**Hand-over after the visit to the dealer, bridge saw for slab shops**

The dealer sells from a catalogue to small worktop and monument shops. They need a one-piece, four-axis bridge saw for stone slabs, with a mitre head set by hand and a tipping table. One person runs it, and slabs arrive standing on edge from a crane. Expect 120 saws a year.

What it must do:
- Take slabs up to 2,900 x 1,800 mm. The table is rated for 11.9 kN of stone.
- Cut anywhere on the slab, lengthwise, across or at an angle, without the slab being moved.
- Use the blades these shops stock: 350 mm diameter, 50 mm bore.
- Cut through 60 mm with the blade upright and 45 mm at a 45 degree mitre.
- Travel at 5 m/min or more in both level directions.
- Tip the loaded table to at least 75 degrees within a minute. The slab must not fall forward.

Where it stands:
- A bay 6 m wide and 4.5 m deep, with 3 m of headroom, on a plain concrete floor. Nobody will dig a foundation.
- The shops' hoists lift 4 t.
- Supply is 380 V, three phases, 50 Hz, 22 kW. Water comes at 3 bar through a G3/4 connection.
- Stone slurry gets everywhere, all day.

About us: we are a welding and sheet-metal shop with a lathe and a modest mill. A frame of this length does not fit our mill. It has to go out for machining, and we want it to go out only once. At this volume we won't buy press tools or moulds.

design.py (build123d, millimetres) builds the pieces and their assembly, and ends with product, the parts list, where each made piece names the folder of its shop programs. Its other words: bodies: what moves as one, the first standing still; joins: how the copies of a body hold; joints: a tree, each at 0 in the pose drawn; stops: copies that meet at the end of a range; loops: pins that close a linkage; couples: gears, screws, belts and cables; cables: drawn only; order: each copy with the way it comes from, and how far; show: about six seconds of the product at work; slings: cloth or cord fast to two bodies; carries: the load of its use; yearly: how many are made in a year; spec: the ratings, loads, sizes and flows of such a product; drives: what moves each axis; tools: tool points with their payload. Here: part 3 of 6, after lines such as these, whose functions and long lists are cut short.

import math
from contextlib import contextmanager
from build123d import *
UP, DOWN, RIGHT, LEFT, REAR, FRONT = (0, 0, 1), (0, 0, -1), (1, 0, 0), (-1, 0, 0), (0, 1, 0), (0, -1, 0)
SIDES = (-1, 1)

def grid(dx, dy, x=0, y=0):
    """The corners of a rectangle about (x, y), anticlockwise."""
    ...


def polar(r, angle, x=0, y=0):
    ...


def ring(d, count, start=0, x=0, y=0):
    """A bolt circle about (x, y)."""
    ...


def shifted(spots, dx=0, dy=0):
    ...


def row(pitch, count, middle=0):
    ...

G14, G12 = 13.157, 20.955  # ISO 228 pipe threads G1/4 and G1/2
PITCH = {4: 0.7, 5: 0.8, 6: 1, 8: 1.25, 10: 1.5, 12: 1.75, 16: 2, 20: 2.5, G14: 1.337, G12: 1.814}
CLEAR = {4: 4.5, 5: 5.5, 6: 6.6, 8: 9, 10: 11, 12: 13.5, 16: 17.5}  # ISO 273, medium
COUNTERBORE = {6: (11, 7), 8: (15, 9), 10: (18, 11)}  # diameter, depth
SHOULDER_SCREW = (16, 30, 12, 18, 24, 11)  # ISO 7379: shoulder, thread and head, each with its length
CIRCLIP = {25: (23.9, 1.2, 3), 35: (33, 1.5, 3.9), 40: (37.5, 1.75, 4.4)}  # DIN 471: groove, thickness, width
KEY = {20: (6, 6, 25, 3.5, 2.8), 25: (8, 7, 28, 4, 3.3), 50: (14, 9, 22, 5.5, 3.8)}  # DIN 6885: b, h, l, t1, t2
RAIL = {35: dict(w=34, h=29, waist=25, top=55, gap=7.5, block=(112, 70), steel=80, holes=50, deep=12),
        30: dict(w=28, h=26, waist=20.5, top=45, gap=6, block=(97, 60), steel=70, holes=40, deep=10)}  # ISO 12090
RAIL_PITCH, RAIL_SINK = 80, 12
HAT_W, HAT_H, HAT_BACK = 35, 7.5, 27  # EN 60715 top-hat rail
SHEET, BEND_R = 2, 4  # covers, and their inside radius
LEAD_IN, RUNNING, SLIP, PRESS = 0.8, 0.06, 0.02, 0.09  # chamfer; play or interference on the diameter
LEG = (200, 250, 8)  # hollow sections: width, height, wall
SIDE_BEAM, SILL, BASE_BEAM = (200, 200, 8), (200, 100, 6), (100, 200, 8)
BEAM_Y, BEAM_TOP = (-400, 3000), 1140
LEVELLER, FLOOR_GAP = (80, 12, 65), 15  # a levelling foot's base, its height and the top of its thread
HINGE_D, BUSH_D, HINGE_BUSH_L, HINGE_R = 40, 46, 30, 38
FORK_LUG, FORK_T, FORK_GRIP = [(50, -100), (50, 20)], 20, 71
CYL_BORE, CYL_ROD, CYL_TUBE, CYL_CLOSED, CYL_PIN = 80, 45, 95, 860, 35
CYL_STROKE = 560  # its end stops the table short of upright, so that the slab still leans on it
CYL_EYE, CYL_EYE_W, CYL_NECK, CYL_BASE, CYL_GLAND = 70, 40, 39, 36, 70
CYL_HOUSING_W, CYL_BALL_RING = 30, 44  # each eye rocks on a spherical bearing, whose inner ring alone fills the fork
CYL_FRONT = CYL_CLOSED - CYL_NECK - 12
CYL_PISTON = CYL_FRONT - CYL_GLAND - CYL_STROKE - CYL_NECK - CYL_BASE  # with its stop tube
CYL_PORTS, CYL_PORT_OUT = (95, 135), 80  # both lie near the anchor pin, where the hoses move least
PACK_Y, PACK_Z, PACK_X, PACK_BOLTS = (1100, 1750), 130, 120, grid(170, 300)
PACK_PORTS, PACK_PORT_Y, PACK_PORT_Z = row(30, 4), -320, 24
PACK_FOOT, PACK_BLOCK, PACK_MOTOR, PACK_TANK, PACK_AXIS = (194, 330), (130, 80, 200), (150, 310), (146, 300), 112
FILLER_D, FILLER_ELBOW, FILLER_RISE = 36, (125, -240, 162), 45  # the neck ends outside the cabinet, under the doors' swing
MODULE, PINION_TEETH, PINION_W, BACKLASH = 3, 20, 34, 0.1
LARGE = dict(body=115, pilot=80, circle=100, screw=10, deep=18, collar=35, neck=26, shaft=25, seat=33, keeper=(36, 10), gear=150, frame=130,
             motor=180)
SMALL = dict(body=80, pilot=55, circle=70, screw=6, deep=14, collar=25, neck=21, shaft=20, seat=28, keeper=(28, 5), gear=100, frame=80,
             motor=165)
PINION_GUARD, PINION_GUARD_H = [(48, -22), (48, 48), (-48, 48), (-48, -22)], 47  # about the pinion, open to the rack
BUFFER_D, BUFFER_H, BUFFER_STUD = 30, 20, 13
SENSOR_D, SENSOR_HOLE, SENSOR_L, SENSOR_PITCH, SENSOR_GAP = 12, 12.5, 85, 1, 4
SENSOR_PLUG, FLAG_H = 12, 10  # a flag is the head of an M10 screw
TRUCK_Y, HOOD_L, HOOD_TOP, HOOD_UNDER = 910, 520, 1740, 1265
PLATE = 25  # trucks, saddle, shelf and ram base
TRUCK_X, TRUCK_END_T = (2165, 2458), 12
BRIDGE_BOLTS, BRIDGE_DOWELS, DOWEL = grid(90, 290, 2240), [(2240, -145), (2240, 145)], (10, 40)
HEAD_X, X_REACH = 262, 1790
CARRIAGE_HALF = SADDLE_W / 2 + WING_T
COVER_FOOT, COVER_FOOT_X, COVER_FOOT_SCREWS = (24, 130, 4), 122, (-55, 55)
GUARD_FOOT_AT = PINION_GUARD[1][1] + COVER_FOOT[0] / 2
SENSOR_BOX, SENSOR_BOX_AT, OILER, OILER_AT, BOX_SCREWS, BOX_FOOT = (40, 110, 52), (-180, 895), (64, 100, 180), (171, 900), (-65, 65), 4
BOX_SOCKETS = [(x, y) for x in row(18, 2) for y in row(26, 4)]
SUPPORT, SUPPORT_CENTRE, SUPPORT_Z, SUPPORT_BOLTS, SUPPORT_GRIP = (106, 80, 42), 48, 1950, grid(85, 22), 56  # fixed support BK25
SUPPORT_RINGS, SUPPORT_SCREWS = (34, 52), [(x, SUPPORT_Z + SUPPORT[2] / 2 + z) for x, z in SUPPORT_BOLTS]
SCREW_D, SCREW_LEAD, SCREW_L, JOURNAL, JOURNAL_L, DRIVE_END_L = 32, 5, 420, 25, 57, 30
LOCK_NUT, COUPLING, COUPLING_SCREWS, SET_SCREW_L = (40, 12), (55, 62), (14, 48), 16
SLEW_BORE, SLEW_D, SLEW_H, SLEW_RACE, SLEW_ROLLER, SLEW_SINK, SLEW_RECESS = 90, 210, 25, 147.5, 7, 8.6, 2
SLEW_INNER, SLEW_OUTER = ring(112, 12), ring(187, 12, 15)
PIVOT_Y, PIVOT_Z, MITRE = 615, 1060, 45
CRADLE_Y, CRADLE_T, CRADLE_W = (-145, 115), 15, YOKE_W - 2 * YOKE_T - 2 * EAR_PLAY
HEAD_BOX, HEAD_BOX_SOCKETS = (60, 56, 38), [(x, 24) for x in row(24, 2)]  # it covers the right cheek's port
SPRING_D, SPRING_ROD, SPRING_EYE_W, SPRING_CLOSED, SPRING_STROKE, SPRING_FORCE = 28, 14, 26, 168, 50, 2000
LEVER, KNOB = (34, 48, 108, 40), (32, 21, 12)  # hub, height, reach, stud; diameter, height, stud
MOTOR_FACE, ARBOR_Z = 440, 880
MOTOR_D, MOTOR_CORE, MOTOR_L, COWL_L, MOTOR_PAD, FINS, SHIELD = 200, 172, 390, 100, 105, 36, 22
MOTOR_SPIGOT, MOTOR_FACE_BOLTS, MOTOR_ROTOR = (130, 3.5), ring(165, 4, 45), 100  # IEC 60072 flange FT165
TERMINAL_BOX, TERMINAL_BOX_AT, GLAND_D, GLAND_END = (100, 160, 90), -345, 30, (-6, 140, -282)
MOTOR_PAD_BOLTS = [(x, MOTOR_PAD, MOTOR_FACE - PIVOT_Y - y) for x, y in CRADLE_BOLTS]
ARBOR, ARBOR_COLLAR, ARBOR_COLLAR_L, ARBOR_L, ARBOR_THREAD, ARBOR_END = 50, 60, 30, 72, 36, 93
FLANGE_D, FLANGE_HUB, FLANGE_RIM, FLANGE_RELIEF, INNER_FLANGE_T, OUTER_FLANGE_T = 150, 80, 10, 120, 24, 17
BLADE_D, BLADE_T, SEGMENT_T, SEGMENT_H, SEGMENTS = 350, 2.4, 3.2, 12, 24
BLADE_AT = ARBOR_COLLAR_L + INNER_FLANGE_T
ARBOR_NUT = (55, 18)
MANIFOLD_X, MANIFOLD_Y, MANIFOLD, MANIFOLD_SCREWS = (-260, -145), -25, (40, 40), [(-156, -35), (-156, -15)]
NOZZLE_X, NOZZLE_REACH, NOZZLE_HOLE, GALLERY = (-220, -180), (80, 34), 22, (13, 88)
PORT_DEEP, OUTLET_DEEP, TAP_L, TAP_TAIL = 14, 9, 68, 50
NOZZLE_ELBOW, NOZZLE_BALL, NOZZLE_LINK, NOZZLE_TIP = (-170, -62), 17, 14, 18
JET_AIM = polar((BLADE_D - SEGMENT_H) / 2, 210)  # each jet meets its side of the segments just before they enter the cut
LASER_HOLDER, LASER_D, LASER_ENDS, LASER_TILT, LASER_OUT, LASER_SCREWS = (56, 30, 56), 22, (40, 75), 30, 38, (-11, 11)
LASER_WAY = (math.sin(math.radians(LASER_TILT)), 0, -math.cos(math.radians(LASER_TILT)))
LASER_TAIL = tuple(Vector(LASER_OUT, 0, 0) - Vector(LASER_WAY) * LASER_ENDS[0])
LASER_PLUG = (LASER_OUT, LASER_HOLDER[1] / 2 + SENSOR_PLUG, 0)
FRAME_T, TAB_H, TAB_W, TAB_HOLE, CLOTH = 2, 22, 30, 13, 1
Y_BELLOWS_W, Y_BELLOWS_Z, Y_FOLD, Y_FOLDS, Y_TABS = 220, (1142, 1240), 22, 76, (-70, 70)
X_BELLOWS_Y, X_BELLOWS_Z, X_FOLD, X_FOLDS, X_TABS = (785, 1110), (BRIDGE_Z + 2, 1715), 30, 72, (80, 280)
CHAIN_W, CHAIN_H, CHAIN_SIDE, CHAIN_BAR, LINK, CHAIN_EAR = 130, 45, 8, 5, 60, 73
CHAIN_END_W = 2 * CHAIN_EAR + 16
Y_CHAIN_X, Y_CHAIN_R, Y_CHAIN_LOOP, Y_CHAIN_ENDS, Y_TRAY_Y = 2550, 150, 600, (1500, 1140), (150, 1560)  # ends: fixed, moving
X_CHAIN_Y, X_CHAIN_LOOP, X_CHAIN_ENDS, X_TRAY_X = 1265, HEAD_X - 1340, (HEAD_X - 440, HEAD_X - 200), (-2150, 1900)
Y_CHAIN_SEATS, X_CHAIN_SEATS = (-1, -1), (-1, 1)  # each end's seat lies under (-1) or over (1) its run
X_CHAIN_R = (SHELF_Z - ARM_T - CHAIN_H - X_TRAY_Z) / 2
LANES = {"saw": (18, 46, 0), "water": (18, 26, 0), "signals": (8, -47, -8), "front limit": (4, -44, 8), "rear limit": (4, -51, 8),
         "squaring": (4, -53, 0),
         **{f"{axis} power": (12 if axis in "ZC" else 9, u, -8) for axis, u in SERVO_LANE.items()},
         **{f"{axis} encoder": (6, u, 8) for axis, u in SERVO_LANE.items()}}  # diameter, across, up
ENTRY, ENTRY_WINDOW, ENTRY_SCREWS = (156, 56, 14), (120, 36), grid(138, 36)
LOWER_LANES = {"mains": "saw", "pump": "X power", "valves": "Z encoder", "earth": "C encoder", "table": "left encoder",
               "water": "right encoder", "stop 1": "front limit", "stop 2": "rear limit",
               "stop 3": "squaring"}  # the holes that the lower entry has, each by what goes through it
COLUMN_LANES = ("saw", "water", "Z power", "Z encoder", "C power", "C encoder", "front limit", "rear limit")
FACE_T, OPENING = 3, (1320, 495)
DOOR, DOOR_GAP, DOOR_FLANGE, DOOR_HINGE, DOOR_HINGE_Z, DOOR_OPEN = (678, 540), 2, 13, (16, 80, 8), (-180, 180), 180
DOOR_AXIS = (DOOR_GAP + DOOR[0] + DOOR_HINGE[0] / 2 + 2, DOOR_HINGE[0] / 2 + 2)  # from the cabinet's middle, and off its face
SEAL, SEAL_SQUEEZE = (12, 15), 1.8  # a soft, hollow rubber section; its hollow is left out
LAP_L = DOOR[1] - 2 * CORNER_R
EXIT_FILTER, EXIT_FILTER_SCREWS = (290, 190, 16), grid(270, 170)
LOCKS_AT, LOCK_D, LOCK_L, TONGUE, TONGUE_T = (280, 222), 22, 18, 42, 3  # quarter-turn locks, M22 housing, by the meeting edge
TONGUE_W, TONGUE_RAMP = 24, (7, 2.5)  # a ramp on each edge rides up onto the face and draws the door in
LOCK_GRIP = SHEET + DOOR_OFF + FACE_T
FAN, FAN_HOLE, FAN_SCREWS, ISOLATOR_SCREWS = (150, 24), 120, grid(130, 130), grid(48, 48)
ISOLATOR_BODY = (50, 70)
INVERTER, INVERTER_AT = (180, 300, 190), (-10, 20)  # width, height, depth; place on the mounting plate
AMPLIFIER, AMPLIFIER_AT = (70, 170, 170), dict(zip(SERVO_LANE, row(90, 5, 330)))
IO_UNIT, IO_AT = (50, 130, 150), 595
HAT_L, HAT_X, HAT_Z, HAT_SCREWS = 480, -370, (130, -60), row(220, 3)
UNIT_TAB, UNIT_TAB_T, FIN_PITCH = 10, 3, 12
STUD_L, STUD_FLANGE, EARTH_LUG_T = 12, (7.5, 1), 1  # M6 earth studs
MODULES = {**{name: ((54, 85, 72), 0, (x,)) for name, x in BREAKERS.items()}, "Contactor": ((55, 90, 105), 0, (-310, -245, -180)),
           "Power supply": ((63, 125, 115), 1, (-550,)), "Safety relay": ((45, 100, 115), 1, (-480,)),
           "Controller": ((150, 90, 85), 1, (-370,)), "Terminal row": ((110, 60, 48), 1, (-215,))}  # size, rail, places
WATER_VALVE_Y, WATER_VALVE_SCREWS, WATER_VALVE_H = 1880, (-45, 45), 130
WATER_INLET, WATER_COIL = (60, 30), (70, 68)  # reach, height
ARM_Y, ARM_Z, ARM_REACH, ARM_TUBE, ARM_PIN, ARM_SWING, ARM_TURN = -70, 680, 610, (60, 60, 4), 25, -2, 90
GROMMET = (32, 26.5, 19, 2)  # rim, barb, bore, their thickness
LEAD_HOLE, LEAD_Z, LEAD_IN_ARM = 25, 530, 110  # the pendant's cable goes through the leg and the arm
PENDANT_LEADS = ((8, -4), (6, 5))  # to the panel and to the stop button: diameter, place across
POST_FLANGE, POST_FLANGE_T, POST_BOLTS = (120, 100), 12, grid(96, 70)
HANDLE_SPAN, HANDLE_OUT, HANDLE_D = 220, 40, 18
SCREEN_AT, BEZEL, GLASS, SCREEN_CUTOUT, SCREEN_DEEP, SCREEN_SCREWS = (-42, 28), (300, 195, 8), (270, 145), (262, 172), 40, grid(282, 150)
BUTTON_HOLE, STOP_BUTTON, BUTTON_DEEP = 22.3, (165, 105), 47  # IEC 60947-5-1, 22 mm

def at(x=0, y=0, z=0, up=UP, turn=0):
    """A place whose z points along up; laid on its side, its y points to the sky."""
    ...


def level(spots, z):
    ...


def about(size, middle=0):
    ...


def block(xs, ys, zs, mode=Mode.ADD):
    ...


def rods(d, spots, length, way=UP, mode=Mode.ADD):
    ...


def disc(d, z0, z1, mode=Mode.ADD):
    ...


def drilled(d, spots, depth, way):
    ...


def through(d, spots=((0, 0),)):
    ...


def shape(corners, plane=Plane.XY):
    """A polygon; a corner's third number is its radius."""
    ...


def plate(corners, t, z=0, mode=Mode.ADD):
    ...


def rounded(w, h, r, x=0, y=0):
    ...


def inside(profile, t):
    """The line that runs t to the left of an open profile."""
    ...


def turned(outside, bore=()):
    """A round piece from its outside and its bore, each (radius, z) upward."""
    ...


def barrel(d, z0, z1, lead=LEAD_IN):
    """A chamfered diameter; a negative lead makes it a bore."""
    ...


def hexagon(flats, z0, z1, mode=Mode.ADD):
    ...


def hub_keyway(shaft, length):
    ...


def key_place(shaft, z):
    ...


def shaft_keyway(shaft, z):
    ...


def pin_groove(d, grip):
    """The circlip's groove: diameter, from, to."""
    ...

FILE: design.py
def make_screw_support():
    w, h, length = SUPPORT
    with BuildPart() as part:
        block(about(w), (SUPPORT_CENTRE - h, SUPPORT_CENTRE), (0, length))
        through(SUPPORT_RINGS[0] + 1)
        disc(SUPPORT_RINGS[1] + RUNNING, 6 - SLIP, length - 6 + SLIP, Mode.SUBTRACT)
        bolts = [(x, SUPPORT_CENTRE - h, length / 2 + z) for x, z in SUPPORT_BOLTS]
        drilled(CLEAR[10], bolts, h, REAR)
        drilled(COUNTERBORE[10][0], bolts, h - SUPPORT_GRIP, REAR)
    return part.part


def make_support_bearing():
    with BuildPart() as part:
        disc(SUPPORT_RINGS[0], 0, SUPPORT[2] + 1)
        disc(SUPPORT_RINGS[1], 6, SUPPORT[2] - 6)  # two 7205 bearings back to back
        through(JOURNAL)
    return part.part


def make_lock_nut():
    with BuildPart() as part:
        turned(barrel(LOCK_NUT[0], 0, LOCK_NUT[1]))
        through(JOURNAL)
        with PolarLocations(LOCK_NUT[0] / 2, 4):
            Box(4, 5, 2 * LOCK_NUT[1], mode=Mode.SUBTRACT)
    return part.part


def make_coupling():
    d, length = COUPLING
    with BuildPart() as part:
        turned([*barrel(d, 0, length / 2 - 6), *barrel(d - 4, length / 2 - 6, length / 2 + 6), *barrel(d, length / 2 + 6, length)])
        through(SMALL["shaft"])
        hub_keyway(SMALL["shaft"], length)
        drilled(6, [(0, 0, z) for z in COUPLING_SCREWS], d, FRONT)
    return part.part


def slew_race(play):
    r, middle = SLEW_RACE / 2 + play, SLEW_H / 2
    return [(r, 0), (r, middle - SLEW_ROLLER), (r + SLEW_ROLLER, middle), (r, middle + SLEW_ROLLER), (r, SLEW_H)]


def make_slew_outer_ring():
    with BuildPart() as part:
        turned(barrel(SLEW_D, 0, SLEW_H), slew_race(RUNNING))
        through(CLEAR[8], SLEW_OUTER)
        drilled(14, level(SLEW_OUTER, 0), SLEW_SINK, UP)
    return part.part


def make_slew_inner_ring():
    with BuildPart() as part:
        turned(slew_race(0), barrel(SLEW_BORE, 0, SLEW_H, -1.2))
        through(8, SLEW_INNER)
    return part.part


def cylinder_eye(z, way):
    rods(CYL_EYE, [(-CYL_HOUSING_W / 2, 0, z)], CYL_HOUSING_W, RIGHT)
    rods(CYL_BALL_RING, [(-CYL_EYE_W / 2, 0, z)], CYL_EYE_W, RIGHT)
    block(about(CYL_HOUSING_W), about(0.8 * CYL_EYE), (z, z + way * CYL_NECK))
    drilled(CYL_PIN + 0.1, [(-CYL_EYE_W / 2, 0, z)], CYL_EYE_W, RIGHT)


def make_cylinder_barrel():
    with BuildPart() as part:
        turned(barrel(CYL_TUBE, CYL_NECK, CYL_FRONT, 2))
        rods(28, [(0, 0, z) for z in CYL_PORTS], CYL_PORT_OUT, RIGHT)
        block((0, CYL_PORT_OUT - 6), about(44), about(80, sum(CYL_PORTS) / 2))  # load-holding valves
        rods(12, [(CYL_TUBE / 2 + 12, 0, CYL_PORTS[1])], CYL_FRONT - CYL_GLAND - CYL_PORTS[1])  # pipe to the rod's side
        rods(28, [(0, 0, CYL_FRONT - CYL_GLAND)], CYL_PORT_OUT - 6, RIGHT)
        disc(CYL_BORE, CYL_NECK + CYL_BASE, CYL_FRONT - CYL_GLAND, Mode.SUBTRACT)
        disc(CYL_ROD + 0.1, CYL_FRONT - CYL_GLAND, CYL_FRONT, Mode.SUBTRACT)
        cylinder_eye(0, 1)
    return part.part


def make_cylinder_rod():
    tail = CYL_NECK + CYL_BASE
    with BuildPart() as part:
        disc(CYL_BORE - 0.1, tail, tail + CYL_PISTON)
        disc(CYL_ROD, tail, CYL_CLOSED - CYL_NECK)
        cylinder_eye(CYL_CLOSED, -1)
    return part.part


def make_power_pack():
    with BuildPart() as part:
        plate(rounded(*PACK_FOOT, 8), 6)
        through(CLEAR[6], PACK_BOLTS)
        block(about(PACK_BLOCK[0]), about(PACK_BLOCK[1]), (6, PACK_BLOCK[2]))  # pump and valves
        for (d, length), way in ((PACK_MOTOR, REAR), (PACK_TANK, FRONT)):
            rods(d, [(0, 0, PACK_AXIS)], length, way)
        x, y, z = FILLER_ELBOW
        rods(FILLER_D - 4, [(0, y, z)], x, RIGHT)
        rods(FILLER_D, [(x, y, z - FILLER_D / 2)], FILLER_RISE + FILLER_D / 2)
        rods(FILLER_D + 8, [(x, y, z + FILLER_RISE)], 18)  # breather cap
        rods(28, [(0, y + 70, PACK_AXIS + 20)], PACK_TANK[0] / 2 + 6, RIGHT)  # sight glass
        rods(18, [(x, 0, PACK_PORT_Z) for x in PACK_PORTS], -PACK_PORT_Y, FRONT)
    return part.part


# ======== Bought: saw head

def make_saw_motor():
    with BuildPart() as part:
        disc(MOTOR_CORE, -MOTOR_L, 0)
        with Locations((0, 0, -MOTOR_L / 2)):
            with PolarLocations((MOTOR_D + MOTOR_CORE) / 4 - 2, FINS):
                Box((MOTOR_D - MOTOR_CORE) / 2 + 2, 4, MOTOR_L)
        turned(barrel(MOTOR_D, -SHIELD, 0, 2))
        turned([(MOTOR_D / 2 - 25, -MOTOR_L - COWL_L), (MOTOR_D / 2, 25 - MOTOR_L - COWL_L, 30), (MOTOR_D / 2, -MOTOR_L)])
        with Locations((0, 0, -MOTOR_L - COWL_L)):
            with GridLocations(20, 20, 5, 5):
                Box(15, 15, 12, mode=Mode.SUBTRACT)  # the cowl's grille
        disc(MOTOR_SPIGOT[0], 0, MOTOR_SPIGOT[1])
        block(about(MOTOR_CORE + 4), (MOTOR_PAD - 45, MOTOR_PAD), [MOTOR_FACE - PIVOT_Y - y for y in CRADLE_Y])
        block(about(TERMINAL_BOX[0]), (0, TERMINAL_BOX[1]), about(TERMINAL_BOX[2] - 4, TERMINAL_BOX_AT))
        rods(GLAND_D, [GLAND_END], TERMINAL_BOX[2] / 2, DOWN)
        disc(ARBOR_COLLAR + RUNNING, -MOTOR_L, MOTOR_SPIGOT[1], Mode.SUBTRACT)
        disc(MOTOR_ROTOR + 1, 2 * SHIELD - MOTOR_L - RUNNING, RUNNING - 2 * SHIELD, Mode.SUBTRACT)
        drilled(10, level(MOTOR_FACE_BOLTS, 0), 20, DOWN)
        drilled(12, MOTOR_PAD_BOLTS, 24, FRONT)
    return part.part


def make_saw_arbor():
    with BuildPart() as part:
        disc(ARBOR_COLLAR, 5 - MOTOR_L, ARBOR_COLLAR_L)
        disc(MOTOR_ROTOR, 2 * SHIELD - MOTOR_L, -2 * SHIELD)
        turned(barrel(ARBOR - SLIP, 0, ARBOR_L))
        turned(barrel(ARBOR_THREAD, 0, ARBOR_END, 1.5))
        shaft_keyway(ARBOR, ARBOR_COLLAR_L + INNER_FLANGE_T / 2)
    return part.part


def make_diamond_blade():
    r, proud = BLADE_D / 2, (SEGMENT_T - BLADE_T) / 2
    with BuildPart() as part:
        turned([(r - SEGMENT_H, 0), (r - SEGMENT_H, -proud), (r, -proud), (r, BLADE_T + proud), (r - SEGMENT_H, BLADE_T + proud),
                (r - SEGMENT_H, BLADE_T)])
        through(ARBOR)
        with PolarLocations(r, SEGMENTS):
            Box(3 * SEGMENT_H, 4, 3 * SEGMENT_T, mode=Mode.SUBTRACT)
    return part.part


def make_blade_nut():
    with BuildPart() as part:
        hexagon(ARBOR_NUT[0], 0, ARBOR_NUT[1])
        through(ARBOR_THREAD)
    return part.part


def spring_eye(z):
    rods(SPRING_D, [(-SPRING_EYE_W / 2, 0, z)], SPRING_EYE_W, RIGHT)
    drilled(SHOULDER_SCREW[0], [(-SPRING_EYE_W / 2, 0, z)], SPRING_EYE_W, RIGHT)


def make_gas_spring_tube():
    with BuildPart() as part:
        disc(SPRING_ROD, 0, SPRING_D)
        turned(barrel(SPRING_D, 20, SPRING_CLOSED - 24, 2))
        disc(SPRING_D - 4, SPRING_D, 2 * SPRING_D + SPRING_STROKE, Mode.SUBTRACT)
        disc(SPRING_ROD + RUNNING, SPRING_D, SPRING_CLOSED, Mode.SUBTRACT)
        spring_eye(0)
    return part.part


def make_gas_spring_rod():
    with BuildPart() as part:
        disc(SPRING_D - 4 - RUNNING, SPRING_D, 2 * SPRING_D)
        disc(SPRING_ROD, SPRING_D, SPRING_CLOSED)
        spring_eye(SPRING_CLOSED)
    return part.part


def make_clamp_lever():
    hub, height, reach, stud = LEVER
    with BuildPart() as part:
        turned(barrel(12, -stud, 1))
        turned([(hub / 2 - 4, 0), (hub / 2 - 4, 10), *barrel(hub, 10, height, 3)])
        extrude(shape([(0, height - 22), (reach, height + 6, 4), (reach, height + 18, 4), (0, height - 4)], Plane.XZ), 8, both=True)
    return part.part


def make_guard_knob():
    d, height, stud = KNOB
    with BuildPart() as part:
        disc(d, height / 2, height)
        through(d / 3, ring(1.1 * d, 7))
        disc(12, 0, height)
        turned(barrel(6, -stud, 1, 0.5))
    return part.part


def make_line_laser():
    with BuildPart() as part:
        block((0, LASER_HOLDER[0]), about(LASER_HOLDER[1]), about(LASER_HOLDER[2]))
        fillet(part.edges().filter_by(Axis.Y).group_by(Axis.X)[-1], 12)
        rods(LASER_D, [LASER_TAIL], sum(LASER_ENDS), LASER_WAY)
        rods(9, [LASER_PLUG], SENSOR_PLUG, FRONT)
        drilled(6, [(0, 0, z) for z in LASER_SCREWS], 14, RIGHT)
    return part.part


def make_water_tap():
    with BuildPart() as part:
        disc(G12, 2 - PORT_DEEP, 0)
        for z in (0, TAP_L - 28):
            hexagon(26, z, z + 12)
        turned(barrel(34, 12, TAP_L - 28, 4))
        turned(barrel(24, TAP_L - 20, TAP_L + 12, 3))
        rods(14, [(0, 0, TAP_L)], TAP_TAIL, LEFT)
        rods(10, [(0, 0, 26)], 30, REAR)
        block(about(14), (28, 34), (6, 100))  # lever
        drilled(10, [(0, 0, -PORT_DEEP)], TAP_L + PORT_DEEP + 6, UP)
        drilled(9, [(0, 0, TAP_L)], TAP_TAIL, LEFT)
    return part.part


def nozzle_run(k):
    """The corners of a nozzle, from its seat on the manifold to its mouth."""
    seat = Vector(NOZZLE_X[k], MANIFOLD_Y, 0)
    elbow, aim = Vector(*NOZZLE_ELBOW, NOZZLE_REACH[k]) - seat, Vector(*JET_AIM, BLADE_AT + BLADE_T / 2) - seat
    return [Vector(), Vector(0, 0, NOZZLE_REACH[k]), elbow, elbow + (aim - elbow).normalized() * NOZZLE_TIP]


def nozzle(k):
    """Ball-jointed hose that stands on the manifold and is bent round to the blade's rim."""
    seat, knee, elbow, mouth = nozzle_run(k)
    legs = [(a, tuple((b - a).normalized()), (b - a).length) for a, b in ((knee, seat), (knee, elbow))]
    jet = tuple((mouth - elbow).normalized())
    with BuildPart() as part:
        disc(G14, 2 - OUTLET_DEEP, 0)
        hexagon(15, 0, 7)
        with Locations(knee, elbow):
            Sphere(NOZZLE_BALL / 2)
        for start, way, length in legs:
            rods(12, [start], length, way)
            with Locations(*[at(*start, up=way) * Pos(0, 0, z) for z in range(NOZZLE_LINK, int(length) - NOZZLE_LINK, NOZZLE_LINK)]):
                Sphere(NOZZLE_BALL / 2)
        with Locations(at(*elbow, up=jet)):
            Cone(6, 3.5, NOZZLE_TIP, align=(Align.CENTER, Align.CENTER, Align.MIN))
        with Locations(knee, elbow):
            Sphere(4, mode=Mode.SUBTRACT)
        for start, way, length in (*legs, (seat, DOWN, OUTLET_DEEP)):
            drilled(6, [start], length, way)
        drilled(5, [elbow], NOZZLE_TIP, jet)
    return part.part


def make_front_nozzle():
    return nozzle(0)


def make_rear_nozzle():
    return nozzle(1)


# ======== Bought: bellows and drag chains

def bellows(profile, length, fold, folds, tabs, screw_size):
    """Folded cloth along z between two end frames, whose tabs take the screws."""
    band = lambda a, b: inside(profile, a) + inside(profile, b)[::-1]
    step, top = (length - 2 * FRAME_T) / (2 * folds), max(y for _, y in profile)
    creases = [Wire.make_polygon(level(band(k % 2 * (fold - CLOTH), k % 2 * (fold - CLOTH) + CLOTH), FRAME_T + k * step))
               for k in range(2 * folds + 1)]
    with BuildPart() as part:
        add(Solid.make_loft(creases, ruled=True), clean=False)
        with BuildSketch() as frame:
            add(shape(band(0, fold)))
            with Locations(*[(x, top) for x in tabs]):
                Rectangle(TAB_W, TAB_H, align=(Align.CENTER, Align.MIN))
                with Locations((0, TAB_HOLE)):
                    Circle(CLEAR[screw_size] / 2, mode=Mode.SUBTRACT)
        for z in (0, length - FRAME_T):
            extrude(Pos(0, 0, z) * frame.sketch, FRAME_T, dir=UP, clean=False)
    return part.part


def side_bellows(length):
    w, h = Y_BELLOWS_W / 2, Y_BELLOWS_Z[1] - Y_BELLOWS_Z[0]
    return bellows([(w, 0), (w, h), (-w, h), (-w, 0)], length, Y_FOLD, Y_FOLDS, Y_TABS, 5)


def bridge_bellows(length):
    w, h = X_BELLOWS_Y[1] - X_BELLOWS_Y[0], X_BELLOWS_Z[1] - X_BELLOWS_Z[0]
    return bellows([(w, h), (0, h), (0, 0)], length, X_FOLD, X_FOLDS, X_TABS, 4)


def make_bellows_of_side_beam_front():
    return side_bellows(TRUCK_Y - HOOD_L / 2 - BEAM_Y[0])


def make_bellows_of_side_beam_rear():
    return side_bellows(BEAM_Y[1] - TRUCK_Y - HOOD_L / 2)


def make_bellows_of_bridge_left():
    return bridge_bellows(TRUCK_X[0] + HEAD_X - CARRIAGE_HALF)


def make_bellows_of_bridge_right():
    return bridge_bellows(TRUCK_X[0] - HEAD_X - CARRIAGE_HALF)


def drag_chain(r, loop, ends, seats):
    """Both runs leave the loop, whose centre is the origin, toward +x; the lower one is fixed."""
    runs = [(s, end - loop) for s, end in zip(SIDES, ends)]
    turns = round(math.pi * r / LINK)
    links = [Pos((k + 0.5) * LINK, s * r) for s, length in runs for k in range(round(length / LINK))]
    with BuildPart() as part:
        links += [Pos(*polar(r, a)) * Rot(0, 0, a + 90) for a in row(180 / turns, turns, 180)]
        with BuildSketch(Plane.XY.offset(-CHAIN_W / 2), Plane.XY.offset(CHAIN_W / 2 - CHAIN_SIDE)):
            Circle(r + CHAIN_H / 2)
            Circle(r - CHAIN_H / 2, mode=Mode.SUBTRACT)
            Rectangle(2 * r, 4 * r, align=(Align.MIN, Align.CENTER), mode=Mode.SUBTRACT)
            for s, length in runs:
                with Locations((length / 2, s * r)):
                    Rectangle(length, CHAIN_H)
            with Locations(*links):
                SlotOverall(LINK / 2, CHAIN_H / 3, mode=Mode.SUBTRACT)
        extrude(amount=CHAIN_SIDE)
        for (s, length), seat in zip(runs, seats):  # end brackets
            skin = s * r + seat * CHAIN_H / 2
            block((length - LINK, length), (skin, skin - seat * CHAIN_BAR), about(CHAIN_END_W))
            drilled(CLEAR[4], [(length - LINK / 2, skin, z) for z in about(2 * CHAIN_EAR)], CHAIN_BAR, (0, -seat, 0))
        with BuildSketch(Plane.XY.offset(CHAIN_SIDE - CHAIN_W / 2)):
            with Locations(*[link * Pos(0, y) for link in links for y in about(CHAIN_H - CHAIN_BAR - 1)]):
                Rectangle(LINK / 3, CHAIN_BAR - 1)
        extrude(amount=CHAIN_W - 2 * CHAIN_SIDE, clean=False)
    return part.part


def make_cable_chain_of_side_beam():
    return drag_chain(Y_CHAIN_R, Y_CHAIN_LOOP, Y_CHAIN_ENDS, Y_CHAIN_SEATS)


def make_cable_chain_of_bridge():
    return drag_chain(X_CHAIN_R, X_CHAIN_LOOP, X_CHAIN_ENDS, X_CHAIN_SEATS)


# ======== Bought: electrics and fittings

def entry_frame(lanes):
    """It has a hole for each of its cables and no other."""
    with BuildPart() as part:
        plate(rounded(*ENTRY[:2], 6), ENTRY[2])
        for d, across, up in (LANES[lane] for lane in lanes):
            through(d, [(across, -up)])
        through(CLEAR[4], ENTRY_SCREWS)
    return part.part


def make_cable_frame():
    return entry_frame(lane for lane in LANES if lane != "water")


def make_lower_cable_frame():
    return entry_frame(LOWER_LANES.values())


def make_column_cable_frame():
    return entry_frame(COLUMN_LANES)


def make_door_seal():
    width, height = SEAL
    with BuildPart() as part:
        plate(rounded(*[size + 2 * width + 2 for size in OPENING], width + 9), height)
        plate(rounded(*[size + 2 for size in OPENING], 9), height, mode=Mode.SUBTRACT)
        fillet(part.edges().group_by(Axis.Z)[-1], 4)
    return part.part


def make_lap_seal():
    with BuildPart() as part:
        block(about(SEAL[0]), about(LAP_L), (0, SEAL[1]))
        fillet(part.edges().filter_by(Axis.Y).group_by(Axis.Z)[-1], 4)
    return part.part


def make_exit_filter():
    """Its fleece is left out"""
    w, h, deep = EXIT_FILTER
    with BuildPart() as part:
        plate(rounded(w, h, 6), deep)
        plate(rounded(w - 40, h - 30, 3), deep - 4, mode=Mode.SUBTRACT)
        with GridLocations(0, 20, 1, 8):
            Box(w - 46, 16, 2 * deep, mode=Mode.SUBTRACT)
        drilled(4, level(EXIT_FILTER_SCREWS, 0), 8, UP)
    return part.part


def grommet(wall, holes=((GROMMET[2], 0),)):
    rim, barb, _, t = GROMMET
    with BuildPart() as part:
        disc(LEAD_HOLE, -wall, 0)
        disc(rim, 0, t)
        disc(barb, -wall - t, -wall)
        for d, x in holes:
            through(d, [(x, 0)])
    return part.part


def make_cabinet_grommet():
    return grommet(SHEET, PENDANT_LEADS)


def make_vent_plug():
    return grommet(SIDE_BEAM[2], holes=())


def make_leg_grommet():
    return grommet(LEG[2])


def make_arm_grommet():
    return grommet(ARM_TUBE[2])


def make_post_grommet():
    return grommet(POST_FLANGE_T)


def footed_box(size):
    with BuildPart() as part:
        plate(rounded(size[0], BOX_SCREWS[1] - BOX_SCREWS[0] + 16, 4), BOX_FOOT)
        plate(rounded(*size[:2], 8), size[2])
        through(CLEAR[6], [(0, y) for y in BOX_SCREWS])
    return part.part


def make_sensor_box():
    with BuildPart() as part:
        add(footed_box(SENSOR_BOX))
        rods(12, level(BOX_SOCKETS, SENSOR_BOX[2]), SENSOR_PLUG)
    return part.part


def make_head_sensor_box():
    with BuildPart() as part:
        add(footed_box(HEAD_BOX))
        rods(12, [(x, -HEAD_BOX[1] / 2, z) for x, z in HEAD_BOX_SOCKETS], SENSOR_PLUG, FRONT)
        disc(12, -SENSOR_PLUG, 0)
    return part.part


def make_oil_pump():
    with BuildPart() as part:
        add(footed_box(OILER))
        disc(32, OILER[2], OILER[2] + 12)
    return part.part


def wall_unit(size):
    """A drive or I/O unit with a tab above and below, a keypad and an upright finned duct."""
    w, h, deep = size
    with BuildPart() as part:
        block(about(w), about(h + 4 * UNIT_TAB), (0, UNIT_TAB_T))
        block(about(w), about(h), (0, deep))
        block(about(0.6 * w), (h / 2 - 40, h / 2 - 12), (deep - 1, deep), Mode.SUBTRACT)
        with Locations(*[(x, 0, 0.3 * deep) for x in row(FIN_PITCH, w // FIN_PITCH - 1)]):
            Box(FIN_PITCH - 3, h, 0.45 * deep, mode=Mode.SUBTRACT)
        through(CLEAR[4], [(0, y) for y in about(h + 2 * UNIT_TAB)])
    return part.part


def make_inverter():
    return wall_unit(INVERTER)


def make_servo_drive():
    return wall_unit(AMPLIFIER)


def make_input_output_unit():
    return wall_unit(IO_UNIT)


def make_hat_rail():
    with BuildPart() as part:
        block(about(HAT_L), about(HAT_BACK), (0, HAT_H))
        block(about(HAT_L), about(HAT_W), (HAT_H - 1, HAT_H))
        block(about(HAT_L), about(HAT_BACK - 2), (1, HAT_H), Mode.SUBTRACT)
        through(CLEAR[4], [(x, 0) for x in HAT_SCREWS])
    return part.part


def rail_module(name):
    """Switchgear whose foot snaps behind the lips of a top-hat rail."""
    w, h, deep = MODULES[name][0]
    with BuildPart() as part:
        block(about(w), about(h), (3, deep - 18))
        block(about(w), about(45), (3, deep))
        block(about(w), about(HAT_W), (HAT_H - 1, HAT_H), Mode.SUBTRACT)
        block(about(w), about(HAT_W - 1.2), (0, HAT_H), Mode.SUBTRACT)
        block(about(w), (-HAT_W / 2 - 3.5, -HAT_W / 2 - 1.5), (0, 22), Mode.SUBTRACT)  # frees the latch
        drilled(6, [(x, y, deep - 18) for x in row(18, int(w / 18)) for y in about(h - 8)], 4, DOWN)  # terminal screws
    return part.part


def make_earth_lug():
    with BuildPart() as part:
        plate(rounded(12, 31, 5, 0, 9.5), EARTH_LUG_T)
        rods(7, [(0, 12, 3.5)], 13, REAR)
        through(CLEAR[6])
    return part.part


def make_filter_fan():
    with BuildPart() as part:
        plate(rounded(FAN[0], FAN[0], 6), FAN[1])
        disc(FAN_HOLE - 2, -40, 0)
        disc(FAN_HOLE - 8, -40, FAN[1] - 4, Mode.SUBTRACT)
        with Locations(*[(0, y, FAN[1]) for y in row(14, 7)]):
            Box(FAN_HOLE - 20, 8, 10, mode=Mode.SUBTRACT)
        through(CLEAR[4], FAN_SCREWS)
        drilled(10, level(FAN_SCREWS, ENTRY[2]), FAN[1], UP)
    return part.part


def make_isolator():
    with BuildPart() as part:
        plate(rounded(66, 66, 5), ENTRY[2])
        disc(ISOLATOR_BODY[0], -ISOLATOR_BODY[1], 26)
        block(about(12), about(56), (20, 42))
        through(CLEAR[4], ISOLATOR_SCREWS)
    return part.part


def make_door_hinge_pin():
    d, length, pin = DOOR_HINGE
    with BuildPart() as part:
        turned(barrel(d, -length / 2, 0, 1))
        disc(pin, 0, length / 4)
        block((-DOOR_AXIS[1], 0), about(6), (2 - length / 2, -2))  # welding lip
    return part.part


def hinge_socket(hand):
    d, length, pin = DOOR_HINGE
    with BuildPart() as part:
        turned(barrel(d, 0, length / 2, 1))
        block((1 - d / 2, -1), (0, hand * DOOR_AXIS[1]), (2, length / 2 - 2))  # welding lip
        through(pin + 0.1)
    return part.part


def make_front_hinge_socket():
    return hinge_socket(1)


def make_rear_hinge_socket():
    return hinge_socket(-1)


def make_lock_housing():
    with BuildPart() as part:
        turned(barrel(LOCK_D + 6, 0, 4))
        disc(LOCK_D, -LOCK_L, 0)
        through(12 + RUNNING)
    return part.part


def make_lock_housing_nut():
    with BuildPart() as part:
        hexagon(27, -4, 0)
        through(LOCK_D)
    return part.part


def make_lock_spindle():
    with BuildPart() as part:
        disc(12, -LOCK_GRIP, 4 + RUNNING)
        disc(20, 4 + RUNNING, 12)
        disc(16, 6, 12, Mode.SUBTRACT)
        disc(5, 6, 12)  # for a double-bit key of 5
        block(about(2), about(12), (6, 11))
        drilled(6, [(0, 0, -LOCK_GRIP)], 12, UP)
    return part.part

def make_lock_tongue():
    (run, rise), edge = TONGUE_RAMP, TONGUE_W / 2
    half = [(edge, -TONGUE_T), (edge, -rise), (edge - run, 0)]
    with BuildPart() as part:
        extrude(shape(shifted(half + [(-x, z) for x, z in half[::-1]], dy=-LOCK_GRIP), Plane.XZ.offset(10)), TONGUE + 10, dir=REAR)
        through(CLEAR[6])
    return part.part


def make_water_valve():
    with BuildPart() as part:
        plate(rounded(50, WATER_VALVE_SCREWS[1] - WATER_VALVE_SCREWS[0] + 20, 5), BOX_FOOT)
        through(CLEAR[6], [(0, y) for y in WATER_VALVE_SCREWS])
        plate(rounded(48, 56, 8), 90)
        disc(18, 0, WATER_VALVE_H)
        rods(32, [(0, 0, WATER_INLET[1])], WATER_INLET[0], RIGHT)  # G3/4 inlet
        rods(36, [(0, 0, WATER_COIL[1])], WATER_COIL[0], RIGHT)  # coil and flow switch
    return part.part


def make_touch_panel():
    with BuildPart() as part:
        plate(rounded(*BEZEL[:2], 6), BEZEL[2])
        plate(rounded(*SCREEN_CUTOUT, 3), SCREEN_DEEP, -SCREEN_DEEP)
        plate(grid(*GLASS), 1, BEZEL[2] - 1, Mode.SUBTRACT)
        drilled(4, level(SCREEN_SCREWS, 0), BEZEL[2] - 1, UP)
    return part.part


def make_touch_glass():
    with BuildPart() as part:
        plate(grid(GLASS[0] - 3, GLASS[1] - 3), 1, BEZEL[2] - 1)
    return part.part


def make_push_button():
    with BuildPart() as part:
        disc(22, -13, 0)
        turned([(14.5, 0), (14.5, 9), (13, 11), (11.5, 11), (11.5, 9), (11, 9), (11, 13)])
    return part.part


def make_stop_button():
    with BuildPart() as part:
        disc(22, -13, 0)
        turned([(14.5, 0), (14.5, 11), (9, 11), (9, 20), (20, 22), (20, 34, 4), (8, 39)])
    return part.part


def make_contact_block():
    with BuildPart() as part:
        disc(29, -14, -SHEET)
        block(about(30), about(40), (-BUTTON_DEEP, -14))
        disc(22, -14, 0, Mode.SUBTRACT)
    return part.part


def make_case_handle():
    with BuildPart() as part:
        with BuildLine(Plane.YZ) as bow:
            FilletPolyline((-HANDLE_SPAN / 2, 0), (-HANDLE_SPAN / 2, HANDLE_OUT), (HANDLE_SPAN / 2, HANDLE_OUT), (HANDLE_SPAN / 2, 0),
                           radius=HANDLE_D)
        with BuildSketch():
            with Locations((0, -HANDLE_SPAN / 2)):
                Circle(HANDLE_D / 2)
        sweep(path=bow.line)
        drilled(6, [(0, y, 0) for y in about(HANDLE_SPAN)], 14, UP)
    return part.part


# ======== Parts list

CREAM, RED, BLACK, GREY = "#f1e9d6 paint", "#d81e14 paint", "black paint", "grey paint"
STEEL, SHEET_STEEL = "mild steel S235", "steel DC01"


def made(material, finish, names):
    return {name: {"folder": name.lower().replace(" ", "_"), "material": material, "finish": finish} for name in names.split(", ")}


def bought(sold_as, finish, grams, material="steel", threads=()):
    return {"bought": sold_as, "finish": finish, "grams": grams, "material": material, **({"threads": list(threads)} if threads else {})}


def female(d, spots, depth, way, pitch=None):
    return [{"male": False, "d": d, "pitch": pitch or PITCH[d], "from": list(p), "to": list(Vector(p) + Vector(way) * depth)}
            for p in spots]


def male(d, z0, z1, pitch=None):
    return [{"male": True, "d": d, "pitch": pitch or PITCH[d], "from": [0, 0, z0], "to": [0, 0, z1]}]


def block_threads(size):
    return female(8, level(grid(RAIL[size]["holes"], RAIL[size]["holes"]), RAIL[size]["top"]), RAIL[size]["deep"], DOWN)


def gearmotor_parts(name, unit, sold_as, grams):
    flange = female(unit["screw"], level(ring(unit["circle"], 4, 45), 0), unit["deep"], UP)
    centre = female(unit["screw"], [(0, 0, -unit["neck"] - unit["seat"])], 2 * unit["screw"], UP)
    return {f"{name} gearbox": bought(sold_as, GREY, grams[0], threads=flange),
            f"{name} output shaft": bought(sold_as, "bright steel", grams[1], threads=centre),
            f"{name} servo": bought(sold_as, BLACK, grams[2]), f"{name} rotor": bought(sold_as, "bright steel", grams[3])}


def shaft_circlip(d, grams):
    groove, t, _ = CIRCLIP[d]
    return {**bought(f"shaft circlip DIN 471 {d} x {t}, groove {groove} x {t + 0.1:g}", "blackened steel", grams, "spring steel"),
            "flexible": True}


def parallel_key(d, grams):
    return bought("parallel key DIN6885 A {} x {} x {}, steel C45".format(*KEY[d]), "bright steel", grams)


ORIGIN = [(0, 0, 0)]
STAINLESS = "stainless steel A2"
WET_SCREWS = ("Slat screw", "Flap screw", "Manifold screw", "Guard bolt", "Cover screw", "Laser screw", "Scale screw")
CYLINDER = f"hydraulic cylinder 80/45 x {CYL_STROKE} with a load-holding valve on each side, spherical plain bearing eyes for 35 mm pins, 180 bar"
GAS_SPRING = f"gas spring {SPRING_ROD}/{SPRING_D}, stroke {SPRING_STROKE}, {SPRING_FORCE} N, with eyes and filling valve, stainless"
BALL_SCREW, SCREW_SUPPORT = f"ball screw and nut 32 x 5, thread {SCREW_L} long, 18.8 kN", "fixed support BK25 with paired angular contact bearings"
SLEW_BEARING = "bolted crossed roller bearing 90 x 210 x 25, sealed on both sides and greased, static 76.8 kN"
SAW_MOTOR = "stone saw arbor motor 380 V 13 kW 2900 rpm, IP55, with thermistor"
DOOR_HINGES, DOOR_LOCK = "lift-off weld-on hinge 16 x 80 with welding lips", "quarter-turn cam lock M22 for a double-bit key, with detent, IP65"
TOUCH_PANEL = "touch panel 12 inch 24 V 15 W with 16 key inputs"
PUSH_BUTTON, EMERGENCY_STOP = "push button 22 mm 24 V 3 A", "emergency stop 22 mm, two NC contacts 24 V 3 A"

PIECES = {
    "Bellows of side beam front": bought(f"folded way cover 220 x 98, {Y_FOLDS} folds, front", RED, 3000, "coated fabric"),
    "Bellows of side beam rear": bought(f"folded way cover 220 x 98, {Y_FOLDS} folds, rear", RED, 3000, "coated fabric"),
    "Bellows of bridge left": bought("folded way cover 325 x 396, 72 folds, left", RED, 5000, "coated fabric"),
    "Bellows of bridge right": bought("folded way cover 325 x 396, 72 folds, right", RED, 5000, "coated fabric"),
    "Cable chain of side beam": bought("drag chain 130 x 45, radius 150, 32 links, with end brackets", "black plastic", 3400, "PA6"),
    "Cable chain of bridge": bought("drag chain 130 x 45, radius 150, with end brackets", "black plastic", 4500, "PA6"),

    **made(STEEL, CREAM, "Foot plate, Foot flare, Leg, Pendant leg, Side beam, Sill, Cabinet sill, Rear brace, Knee cheek, Knee plate, "
           "Recessed panel, Flush panel, Base beam, Cross member, Lifting gusset, Sole plate, Middle foot, Anchor cheek, Rear post, Tapped boss, "
           "Switch arm, Hinge pad, Pack shelf, Y rail pad, X rail pad, Y rack bar, X rack bar, Buffer post, Limit dog, Y chain tray, X chain tray"),
    **made(STEEL, CREAM,
           "Table front tube, Table rear tube, Stringer, Middle bearer, Outer bearer, Tube cap, Table lug, Lift lug, Slab stop, "
           "Pocket back, Pocket wall, Pocket cover, Slab switch post, "
           "Hinge plate, Fork lug, Left truck, Right truck, Truck skirt, Y chain arm, Chord, Bridge post, Riser, Bridge foot, Drip strip, Tray arm"),
    **made(STEEL, CREAM,
           "Saddle, Front rib, Rear rib, Shelf, X chain arm, Ram plate, Ram base, Ram cheek, Neck, Yoke top, Yoke cheek, Yoke front, "
           "Cradle ear, Cradle plate, Spring boss, Arm bracket, Lower lug, Upper lug, Knuckle, Pendant arm, Pendant post, Post flange"),
    **made(STEEL, RED, "End plate, Truck end, Mirrored truck end, Hood inner side, Right wing, Left wing, Cover foot, Guard back, Flap strip, "
           "Cabinet face, Board bar"),
    **made(SHEET_STEEL, RED,
           "Cap shell, Cap side, Hood shell, Hood outer side, Motor cover, Motor cover lid, Column cover, Column lid, Column back, "
           "Guard rim, Guard front, Cabinet shell, Cabinet front end, Cabinet rear end, Cabinet door, Mirrored cabinet door, Door lap, "
           "Pinion guard, Pinion guard floor, Bridge back"),
    **made(STEEL, "blackened steel", "Nut bracket, Z drive mount, C drive mount, Rack pinion keeper, Swivel pinion keeper"),
    **made(STEEL, BLACK, "Laser arm"), **made(SHEET_STEEL, BLACK, "Fascia"), **made(SHEET_STEEL, CREAM, "Case back"),
    **made(STEEL, "zinc steel", "Mounting plate"), **made("stainless steel 304", "stainless steel", "Mitre scale"),
    **made("steel C45", "bright steel", "Rack pinion, Swivel pinion, Swivel gear"),
    **made("steel C45", "zinc steel", "Hinge pin, Cylinder pin, Arm pin, Pivot pin, Inner flange, Outer flange"),
    **made("phosphor bronze", "bronze", "Hinge bush, Pivot bush"),
    **made("brass CW617N", "brass", "Water manifold"), **made("aluminium 6063-T6", CREAM, "Case top, Case bottom, Case side"),
    **made("aluminium 6063-T6", BLACK, "Case corner"), **made("pine", "pine", "Slat"), **made("rubber EPDM", "black rubber", "Splash flap"),
    **made(STEEL, CREAM, "Y tray bracket, Y chain riser"),

    "Y rail": bought("profile rail size 35, 2880 long", "bright steel", 18100),
    "X rail": bought("profile rail size 35, 4000 long", "bright steel", 25200),
    "Z rail": bought("profile rail size 30, 720 long", "bright steel", 3200),
    "Guide block": bought("ball carriage for profile rail size 35, double seals", "grey steel", 1500, threads=block_threads(35)),
    "Z guide block": bought("ball carriage for profile rail size 30, double seals", "grey steel", 880, threads=block_threads(30)),
    "Y rack": bought("hardened rack module 3, 30 x 30, 264 teeth", "blackened steel", 15500),
    "X rack": bought("hardened rack module 3, 30 x 30, 396 teeth", "blackened steel", 23300),
    **gearmotor_parts("Travel", LARGE, "servo motor 380 V 1.5 kW 7.2 N m with absolute encoder and planetary gearbox 40:1",
                      (6000, 2000, 6000, 2500)),
    **gearmotor_parts("Lift", SMALL, "servo motor 380 V 750 W 2.4 N m with brake, absolute encoder and planetary gearbox 10:1",
                      (1700, 700, 2800, 900)),
    **gearmotor_parts("Swivel", SMALL, "servo motor 380 V 750 W 2.4 N m with brake, absolute encoder and planetary gearbox 35:1",
                      (2000, 800, 2800, 900)),
    "Ball screw": bought(BALL_SCREW, "bright steel", 2700, threads=male(JOURNAL, SUPPORT[2], JOURNAL_L, 1.5)),
    "Ball nut": bought(BALL_SCREW, "grey steel", 620),
    "Screw support": bought(SCREW_SUPPORT, "blackened steel", 1800),
    "Support bearing": bought(SCREW_SUPPORT, "bright steel", 330),
    "Lock nut": bought("precision lock nut M25 x 1.5", "blackened steel", 70, threads=female(JOURNAL, ORIGIN, LOCK_NUT[1], UP, 1.5)),
    "Coupling": bought("backlash-free jaw coupling 55 x 62, keyed bores 20", "aluminium", 350, "aluminium",
                       female(6, [(0, -COUPLING[0] / 2, z) for z in COUPLING_SCREWS], (COUPLING[0] - SMALL["shaft"]) / 2, REAR)),
    "Slew outer ring": bought(SLEW_BEARING, "bright steel", 3040),
    "Slew inner ring": bought(SLEW_BEARING, "bright steel", 1860, threads=female(8, level(SLEW_INNER, 0), SLEW_H, UP)),
    "Cylinder barrel": bought(CYLINDER, BLACK, 17000),
    "Cylinder rod": bought(CYLINDER, "chrome", 12000),
    "Power pack": bought("hydraulic power pack 380 V 1.5 kW, 8 l/min, with relief at 90 bar, a 4/3 valve 24 V "
                         "and a second relief at 30 bar in the lowering line", GREY, 28000),
    "Saw motor": bought(SAW_MOTOR, RED, 58000, "cast iron",
                        female(10, level(MOTOR_FACE_BOLTS, 0), 20, DOWN) + female(12, MOTOR_PAD_BOLTS, 24, FRONT)),
    "Saw arbor": bought(SAW_MOTOR, "bright steel", 22000, threads=male(ARBOR_THREAD, ARBOR_L, ARBOR_END, 3)),
    "Diamond blade": bought("segmented diamond saw blade 350 x 3.2, bore 50", "bright steel", 1800),
    "Blade nut": bought("thin hexagon nut M36 x 3", "zinc steel", 230, threads=female(ARBOR_THREAD, ORIGIN, ARBOR_NUT[1], UP, 3)),
    "Clamp lever": bought("adjustable clamping lever M12 x 40", BLACK, 280, "zinc", male(12, 0, -LEVER[3])),
    "Arm lever": bought("adjustable clamping lever M12 x 40, silver", "light grey paint", 280, "zinc", male(12, 0, -LEVER[3])),
    "Gas spring tube": bought(GAS_SPRING, "bright steel", 330, STAINLESS),
    "Gas spring rod": bought(GAS_SPRING, "chrome", 270, STAINLESS),
    "Shoulder screw": bought("shoulder screw 16 x 30, M12, ISO 7379", "bright steel", 95, STAINLESS, male(12, 0, -SHOULDER_SCREW[3])),
    "Guard knob": bought("star knob 32, M6 x 12", "black plastic", 15, "PA6", male(6, 0, -KNOB[2])),
    "Line laser": bought("line laser 24 V 1 W, class 2M, in a tilting holder", BLACK, 300, "aluminium",
                         female(6, [(0, 0, z) for z in LASER_SCREWS], 14, RIGHT)),
    "Water tap": bought("ball valve G1/2 with elbow hose tail", "brass", 350, "brass", male(G12, 0, 2 - PORT_DEEP)),
    "Front nozzle": bought("jointed coolant nozzle G1/4, 160 long", "black plastic", 28, "acetal", male(G14, 0, 2 - OUTLET_DEEP)),
    "Rear nozzle": bought("jointed coolant nozzle G1/4, 90 long", "black plastic", 16, "acetal", male(G14, 0, 2 - OUTLET_DEEP)),
    "Buffer": bought("rubber buffer 30 x 20, stud M8", "black rubber", 35, "rubber", male(8, 0, -BUFFER_STUD)),
    "Proximity switch": bought("inductive proximity switch M12 24 V 200 mA, range 8, with plug", "nickel", 40, "brass",
                               male(SENSOR_D, 0, SENSOR_L, SENSOR_PITCH)),
    "Slab switch": bought("inductive proximity switch M12 24 V 200 mA, flush, range 6, with plug", "nickel", 40, "brass",
                          male(SENSOR_D, 0, SENSOR_L, SENSOR_PITCH)),
    "Sensor nut": {"bought": "ISO4035 M12x1"},
    "Sensor box": bought("sensor distributor 24 V 4 A with eight M12 sockets, IP67", RED, 250, "PBT"),
    "Head sensor box": bought("sensor distributor 24 V 4 A with two M12 sockets, IP67", "black plastic", 120, "PBT"),
    "Oil pump": bought("automatic way oiler 24 V 25 W, 1 l", GREY, 1600, "aluminium"),
    **{name: bought(f"split cable entry frame 156 x 56, IP54, with {count} rubber grommets and strain relief", "black plastic", 120, "PA6")
       for name, count in (("Cable frame", len(LANES) - 1), ("Lower cable frame", len(LOWER_LANES)), ("Column cable frame", len(COLUMN_LANES)))},
    **{f"{where} grommet": bought(f"rubber grommet for a {LEAD_HOLE} hole in a wall of {wall}", "black rubber", 4, "rubber")
       for where, wall in (("Leg", LEG[2]), ("Arm", ARM_TUBE[2]), ("Post", POST_FLANGE_T))},
    "Cabinet grommet": bought(f"rubber membrane grommet for two cables and a {LEAD_HOLE} hole, IP54", "black rubber", 4, "rubber"),
    "Vent plug": bought(f"rubber blanking plug for a {LEAD_HOLE} hole in a wall of {SIDE_BEAM[2]}", "black rubber", 8, "rubber"),
    "Door seal": bought("self-adhesive hollow door seal 12 x 15, EPDM, 3.7 m, endless", "black rubber", 300, "rubber EPDM"),
    "Lap seal": bought(f"self-adhesive hollow door seal 12 x 15, EPDM, {LAP_L} long", "black rubber", 45, "rubber EPDM"),
    "Exit filter": bought("exit filter 290 x 190 with fleece mat, IP54", "grey plastic", 250, "ABS",
                          female(4, level(EXIT_FILTER_SCREWS, 0), 8, UP)),
    "Inverter": bought("frequency inverter 380 V 15 kW 32 A with brake resistor and safe torque off", "dark grey plastic", 6500, "PC"),
    "Servo drive": bought("servo drive 380 V 1.5 kW, 17 A peak, with brake output and safe torque off", "dark grey plastic", 1800, "PC"),
    "Input output unit": bought("fieldbus I/O unit 24 V, 16 inputs, 16 outputs 2 A", "grey plastic", 500, "PC"),
    "Hat rail": bought("top-hat rail EN 60715 35 x 7.5, 480 long", "zinc steel", 160),
    **{f"{load} breaker": bought(f"circuit breaker, three poles, 400 V {amps} A", "white plastic", 350, "PA6")
       for load, amps in (("Control", 6), ("Saw", 40), ("Servo", 25))},
    "Pump breaker": bought("motor circuit breaker, three poles, 400 V 4 A, with overload release", "white plastic", 350, "PA6"),
    "Contactor": bought("contactor, three poles, 400 V 40 A, coil 24 V", "grey plastic", 850, "PA6"),
    "Power supply": bought("rail power supply 380 V to 24 V 10 A", "grey plastic", 1000, "PC"),
    "Safety relay": bought("two-channel safety relay 24 V with instant and delayed contacts", "yellow plastic", 300, "PA6"),
    "Controller": bought("motion controller 24 V for five servo axes", "dark grey plastic", 600, "PC"),
    "Terminal row": bought("row of 18 rail terminals 800 V 57 A", "grey plastic", 250, "PA6"),
    "Earth lug": bought("earth ring terminal 10 mm2, M6", "tin", 6, "copper"),
    "Earth stud": bought("weld stud M6 x 12, ISO 13918 PT, steel 4.8, copper plated", "copper plated steel", 3, STEEL, male(6, 2, STUD_L)),
    "Earth nut": bought("serrated flange nut M6, class 8, zinc plated, DIN 6923", "zinc steel", 3, threads=female(6, ORIGIN, 6, UP)),
    "Filter fan": bought("filter fan 150 x 150, 24 V 12 W, 65 m3/h, IP54", "grey plastic", 700, "ABS"),
    "Isolator": bought("main switch, three poles, 400 V 63 A, lockable", "yellow plastic", 350, "PA6"),
    "Water valve": bought("solenoid water valve G3/4 24 V 8 W with flow switch", "brass", 1300, "brass"),
    "Door hinge pin": bought(DOOR_HINGES, RED, 70),
    "Front hinge socket": bought(DOOR_HINGES, RED, 60),
    "Rear hinge socket": bought(DOOR_HINGES, RED, 60),
    "Lock housing": bought(DOOR_LOCK, "chrome", 40, "zinc", male(LOCK_D, 0, -LOCK_L, 1.5)),
    "Lock housing nut": bought("panel nut M22 x 1.5", "zinc steel", 8, threads=female(LOCK_D, ORIGIN, 4, DOWN, 1.5)),
    "Lock spindle": bought(DOOR_LOCK, BLACK, 25, "zinc", female(6, [(0, 0, -LOCK_GRIP)], 12, UP)),
    "Lock tongue": bought("flat cam 42 for quarter-turn locks", "zinc steel", 25),
    "Touch panel": bought(TOUCH_PANEL, "dark grey plastic", 1700, "PC", female(4, level(SCREEN_SCREWS, 0), BEZEL[2] - 1, UP)),
    "Touch glass": bought(TOUCH_PANEL, "#eef6fa plastic", 100, "glass"),
    "Push button": bought(PUSH_BUTTON, "chrome", 25, "zinc", male(22, 0, -13, 1.5)),
    "Stop button": bought(EMERGENCY_STOP, "red plastic", 35, "PA6", male(22, 0, -13, 1.5)),
    "Contact block": bought("contact block 24 V 3 A with ring nut M22", "black plastic", 30, "PA6",
                            female(22, [(0, 0, -SHEET)], 12, DOWN, 1.5)),
    "Case handle": bought("bow handle 220, M6", CREAM, 190, "aluminium", female(6, [(0, y, 0) for y in about(HANDLE_SPAN)], 14, UP)),
    "Hinge circlip": shaft_circlip(HINGE_D, 6), "Cylinder circlip": shaft_circlip(CYL_PIN, 4), "Arm circlip": shaft_circlip(ARM_PIN, 2),
    "Travel key": parallel_key(LARGE["shaft"], 10), "Small key": parallel_key(SMALL["shaft"], 5), "Arbor key": parallel_key(ARBOR, 19),
    "Slat washer": bought("large or penny washer M6, 25 x 1.5, stainless", "bright steel", 5, STAINLESS),
    "Clamp washer": bought("large or penny washer ISO7093 M12, 37 x 3, zinc steel", "zinc steel", 22),
    "Clamp shim": bought("shim washer 13 x 37 x 1, stainless, from a set of 0.5 to 1.5", "bright steel", 7, STAINLESS),
    "Pivot shim": bought("shim washer 40.5 x 68 x 1, stainless, from a set of 0.5 to 1.5", "bright steel", 18, STAINLESS),
    "Arm shim": bought("shim washer 25.5 x 50 x 1, stainless, from a set of 0.5 to 1.5", "bright steel", 11, STAINLESS),
    "Thrust washer": bought("large or penny washer ISO7093 M16, 50 x 3, stainless", "bright steel", 41, STAINLESS),
    "Spring washer": bought("disc spring washer DIN 2093 C 31.5 x 16.3 x 0.8, free height 1.85, stainless", "bright steel", 4,
                            "stainless spring steel"),
    "Levelling foot": bought("machine levelling foot M20, steel base 80, 30 kN", "zinc steel", 550, threads=male(20, *LEVELLER[1:])),
    "Rest nut": {"bought": "ISO4035 M16"}, "Levelling nut": {"bought": "ISO4035 M20"}, "Mitre stop nut": {"bought": "ISO4035 M12"},
    "Bridge washer": {"bought": "ISO7089 M12"},
    "Bridge dowel": {"bought": "ISO2338 {}x{}".format(*DOWEL)},
}


# ======== Fitting: each copy is noted once, with its place, body, joins and step
# Every screw on the bridge, the head, the slab stops and the turning parts goes in with medium thread locker

PLACES, BODIES, JOINS, ORDER = {}, {"frame": []}, [], []
BENCHES, AT_HAND = [ORDER], ["frame"]


def point(place, *spot):
    return [round(v, 3) for v in (place * Pos(*spot)).position]


def heading(place, way=UP):
    return [round(v, 6) for v in (place * Pos(*way)).position - place.position]


@contextmanager
def body(name):
    """What is fitted inside moves with this body."""
    AT_HAND.append(name)
    yield
    AT_HAND.pop()


def put(names, come, travel, **more):
    BENCHES[-1].append({"put": list(names), **({"path": come} if travel is None else {"from": list(come), "travel": travel}), **more})


@contextmanager
def group(name, come=UP, travel=100, **more):
    """What is fitted inside is built aside and goes in as one."""
    BENCHES.append([])
    yield
    steps = BENCHES.pop()
    BENCHES[-1].append({"group": name, "steps": steps})
    put([f"@{name}"], come, travel, **more)


def note(name, places):
    known = PLACES.setdefault(name, [])
    names = [f"{name}-{len(known) + k + 1}" for k in range(len(places))]
    known += places
    BODIES.setdefault(AT_HAND[-1], []).extend(names)
    return names


def join(kind, names, others):
    """Joins each of the names to each of the others."""
    JOINS.extend([a, b, kind] for a in names for b in others)


def fit(name, *places, come=None, travel=60, **joins):
    """The next step; unless told otherwise, a piece comes along its own z."""
    names = note(name, places)
    put(names, come or heading(places[0]), travel)
    for kind, others in joins.items():
        join(kind, names, others)
    return names


def fit_unit(place, fixed, moving, mover, come=None, travel=60, offset=Pos()):
    """The fixed and the moving part of a bought unit."""
    names = note(fixed, [place])
    with body(mover):
        names += note(moving, [place * offset])
    put(names, come or heading(place), travel)
    return names


def screws(name, size, place, spots, z=0, way=UP, path=None):
    """Screws whose heads bear on the height z of a place and point along way."""
    PIECES[name] = {"bought": size, **({"material": STAINLESS} if name in WET_SCREWS else {})}
    return fit(name, *[place * at(*(*spot, z)[:3], up=way) for spot in spots], come=path,
               travel=None if path else float(size.split("x")[-1]) + 20)


def setting_bolts(name, size, spots, seat, head):
    """Upright bolts, each locked by a thin nut on its seat."""
    fit(f"{name} nut", *[at(*spot, seat) for spot in spots])
    screws(f"{name} bolt", size, at(), spots, head)


def gearmotor(name, unit, axis, centre, plugs, screw_size, clock=0):
    """A gearmotor on its plate, with its key; plugs and clock are the angles of its plugs and of its key."""
    case, shaft = at(*centre, turn=plugs), at(*centre, turn=clock)
    names = note(f"{name} gearbox", [case]) + note(f"{name} servo", [case])
    for part, mover in (("output shaft", "output"), ("rotor", "rotor")):
        with body(f"{axis} {mover}"):
            names += note(f"{name} {part}", [shaft])
    put(names, UP, 100)
    seat = COUNTERBORE[unit["screw"]][1] + 1 - unit["neck"]
    screws(f"{name} gearbox screw", screw_size, case, ring(unit["circle"], 4, 45), seat, DOWN)
    with body(f"{axis} output"):
        fit("Travel key" if unit is LARGE else "Small key", shaft * key_place(unit["shaft"], -unit["neck"] - unit["seat"] / 2), travel=20)
    return case, shaft


def pinion_on(name, unit, axis, shaft, width, screw_size):
    end = -unit["neck"] - width
    with body(f"{axis} output"):
        fit(name, shaft * Pos(0, 0, end), come=DOWN)
        fit(f"{name} keeper", shaft * at(0, 0, end, DOWN))
        screws(f"{name} screw", screw_size, shaft, [(0, 0)], end - unit["keeper"][1], DOWN)


def travel_drive(axis, centre, plugs, guard):
    case, shaft = gearmotor("Travel", LARGE, axis, centre, plugs, "ISO4762 M10x30")
    pinion_on("Rack pinion", LARGE, axis, shaft, PINION_W, "ISO10642 M10x30")
    under = at(*centre, turn=guard) * Pos(0, 0, -PLATE)
    with group(f"{axis} pinion guard", DOWN):
        wall = fit("Pinion guard", under * Pos(0, 0, -PINION_GUARD_H))
        fit("Pinion guard floor", under * Pos(0, 0, -PINION_GUARD_H - SHEET), come=DOWN, weld=wall)
        fit("Cover foot", under * at(0, GUARD_FOOT_AT, -COVER_FOOT[2], turn=90), weld=wall)
    screws("Cover screw", "ISO7380 M6x12", under, [(x, GUARD_FOOT_AT) for x in COVER_FOOT_SCREWS], -COVER_FOOT[2], DOWN)
    return case


def switches(places, near, far, name="Proximity switch"):
    """Proximity switches, each between two nuts on a plate that lies from near to far behind its face."""
    fit(name, *places, travel=SENSOR_L + 20)
    fit("Sensor nut", *[p * at(0, 0, near, DOWN) for p in places], travel=near + 10)
    fit("Sensor nut", *[p * at(0, 0, far) for p in places], travel=SENSOR_L + SENSOR_PLUG + 5 - far)


def pinned(name, d, grip, place):
    fit(f"{name} pin", place, come=heading(place, DOWN), travel=grip + 20)
    fit(f"{name} circlip", place * at(0, 0, pin_groove(d, grip)[1] + 0.05, turn=90), travel=20)


def fork(x, t, y, z):
    """The places of a fork's two cheeks."""
    return [at(u, y, z, RIGHT) for u in (x - FORK_GRIP / 2, x + FORK_GRIP / 2 - t)]


def rails(name, size, holes, place):
    fit(name, place)
    screws("Rail screw", "ISO4762 M8x30", place, [(x, 0) for x in row(RAIL_PITCH, holes)], RAIL[size]["h"] - RAIL_SINK)
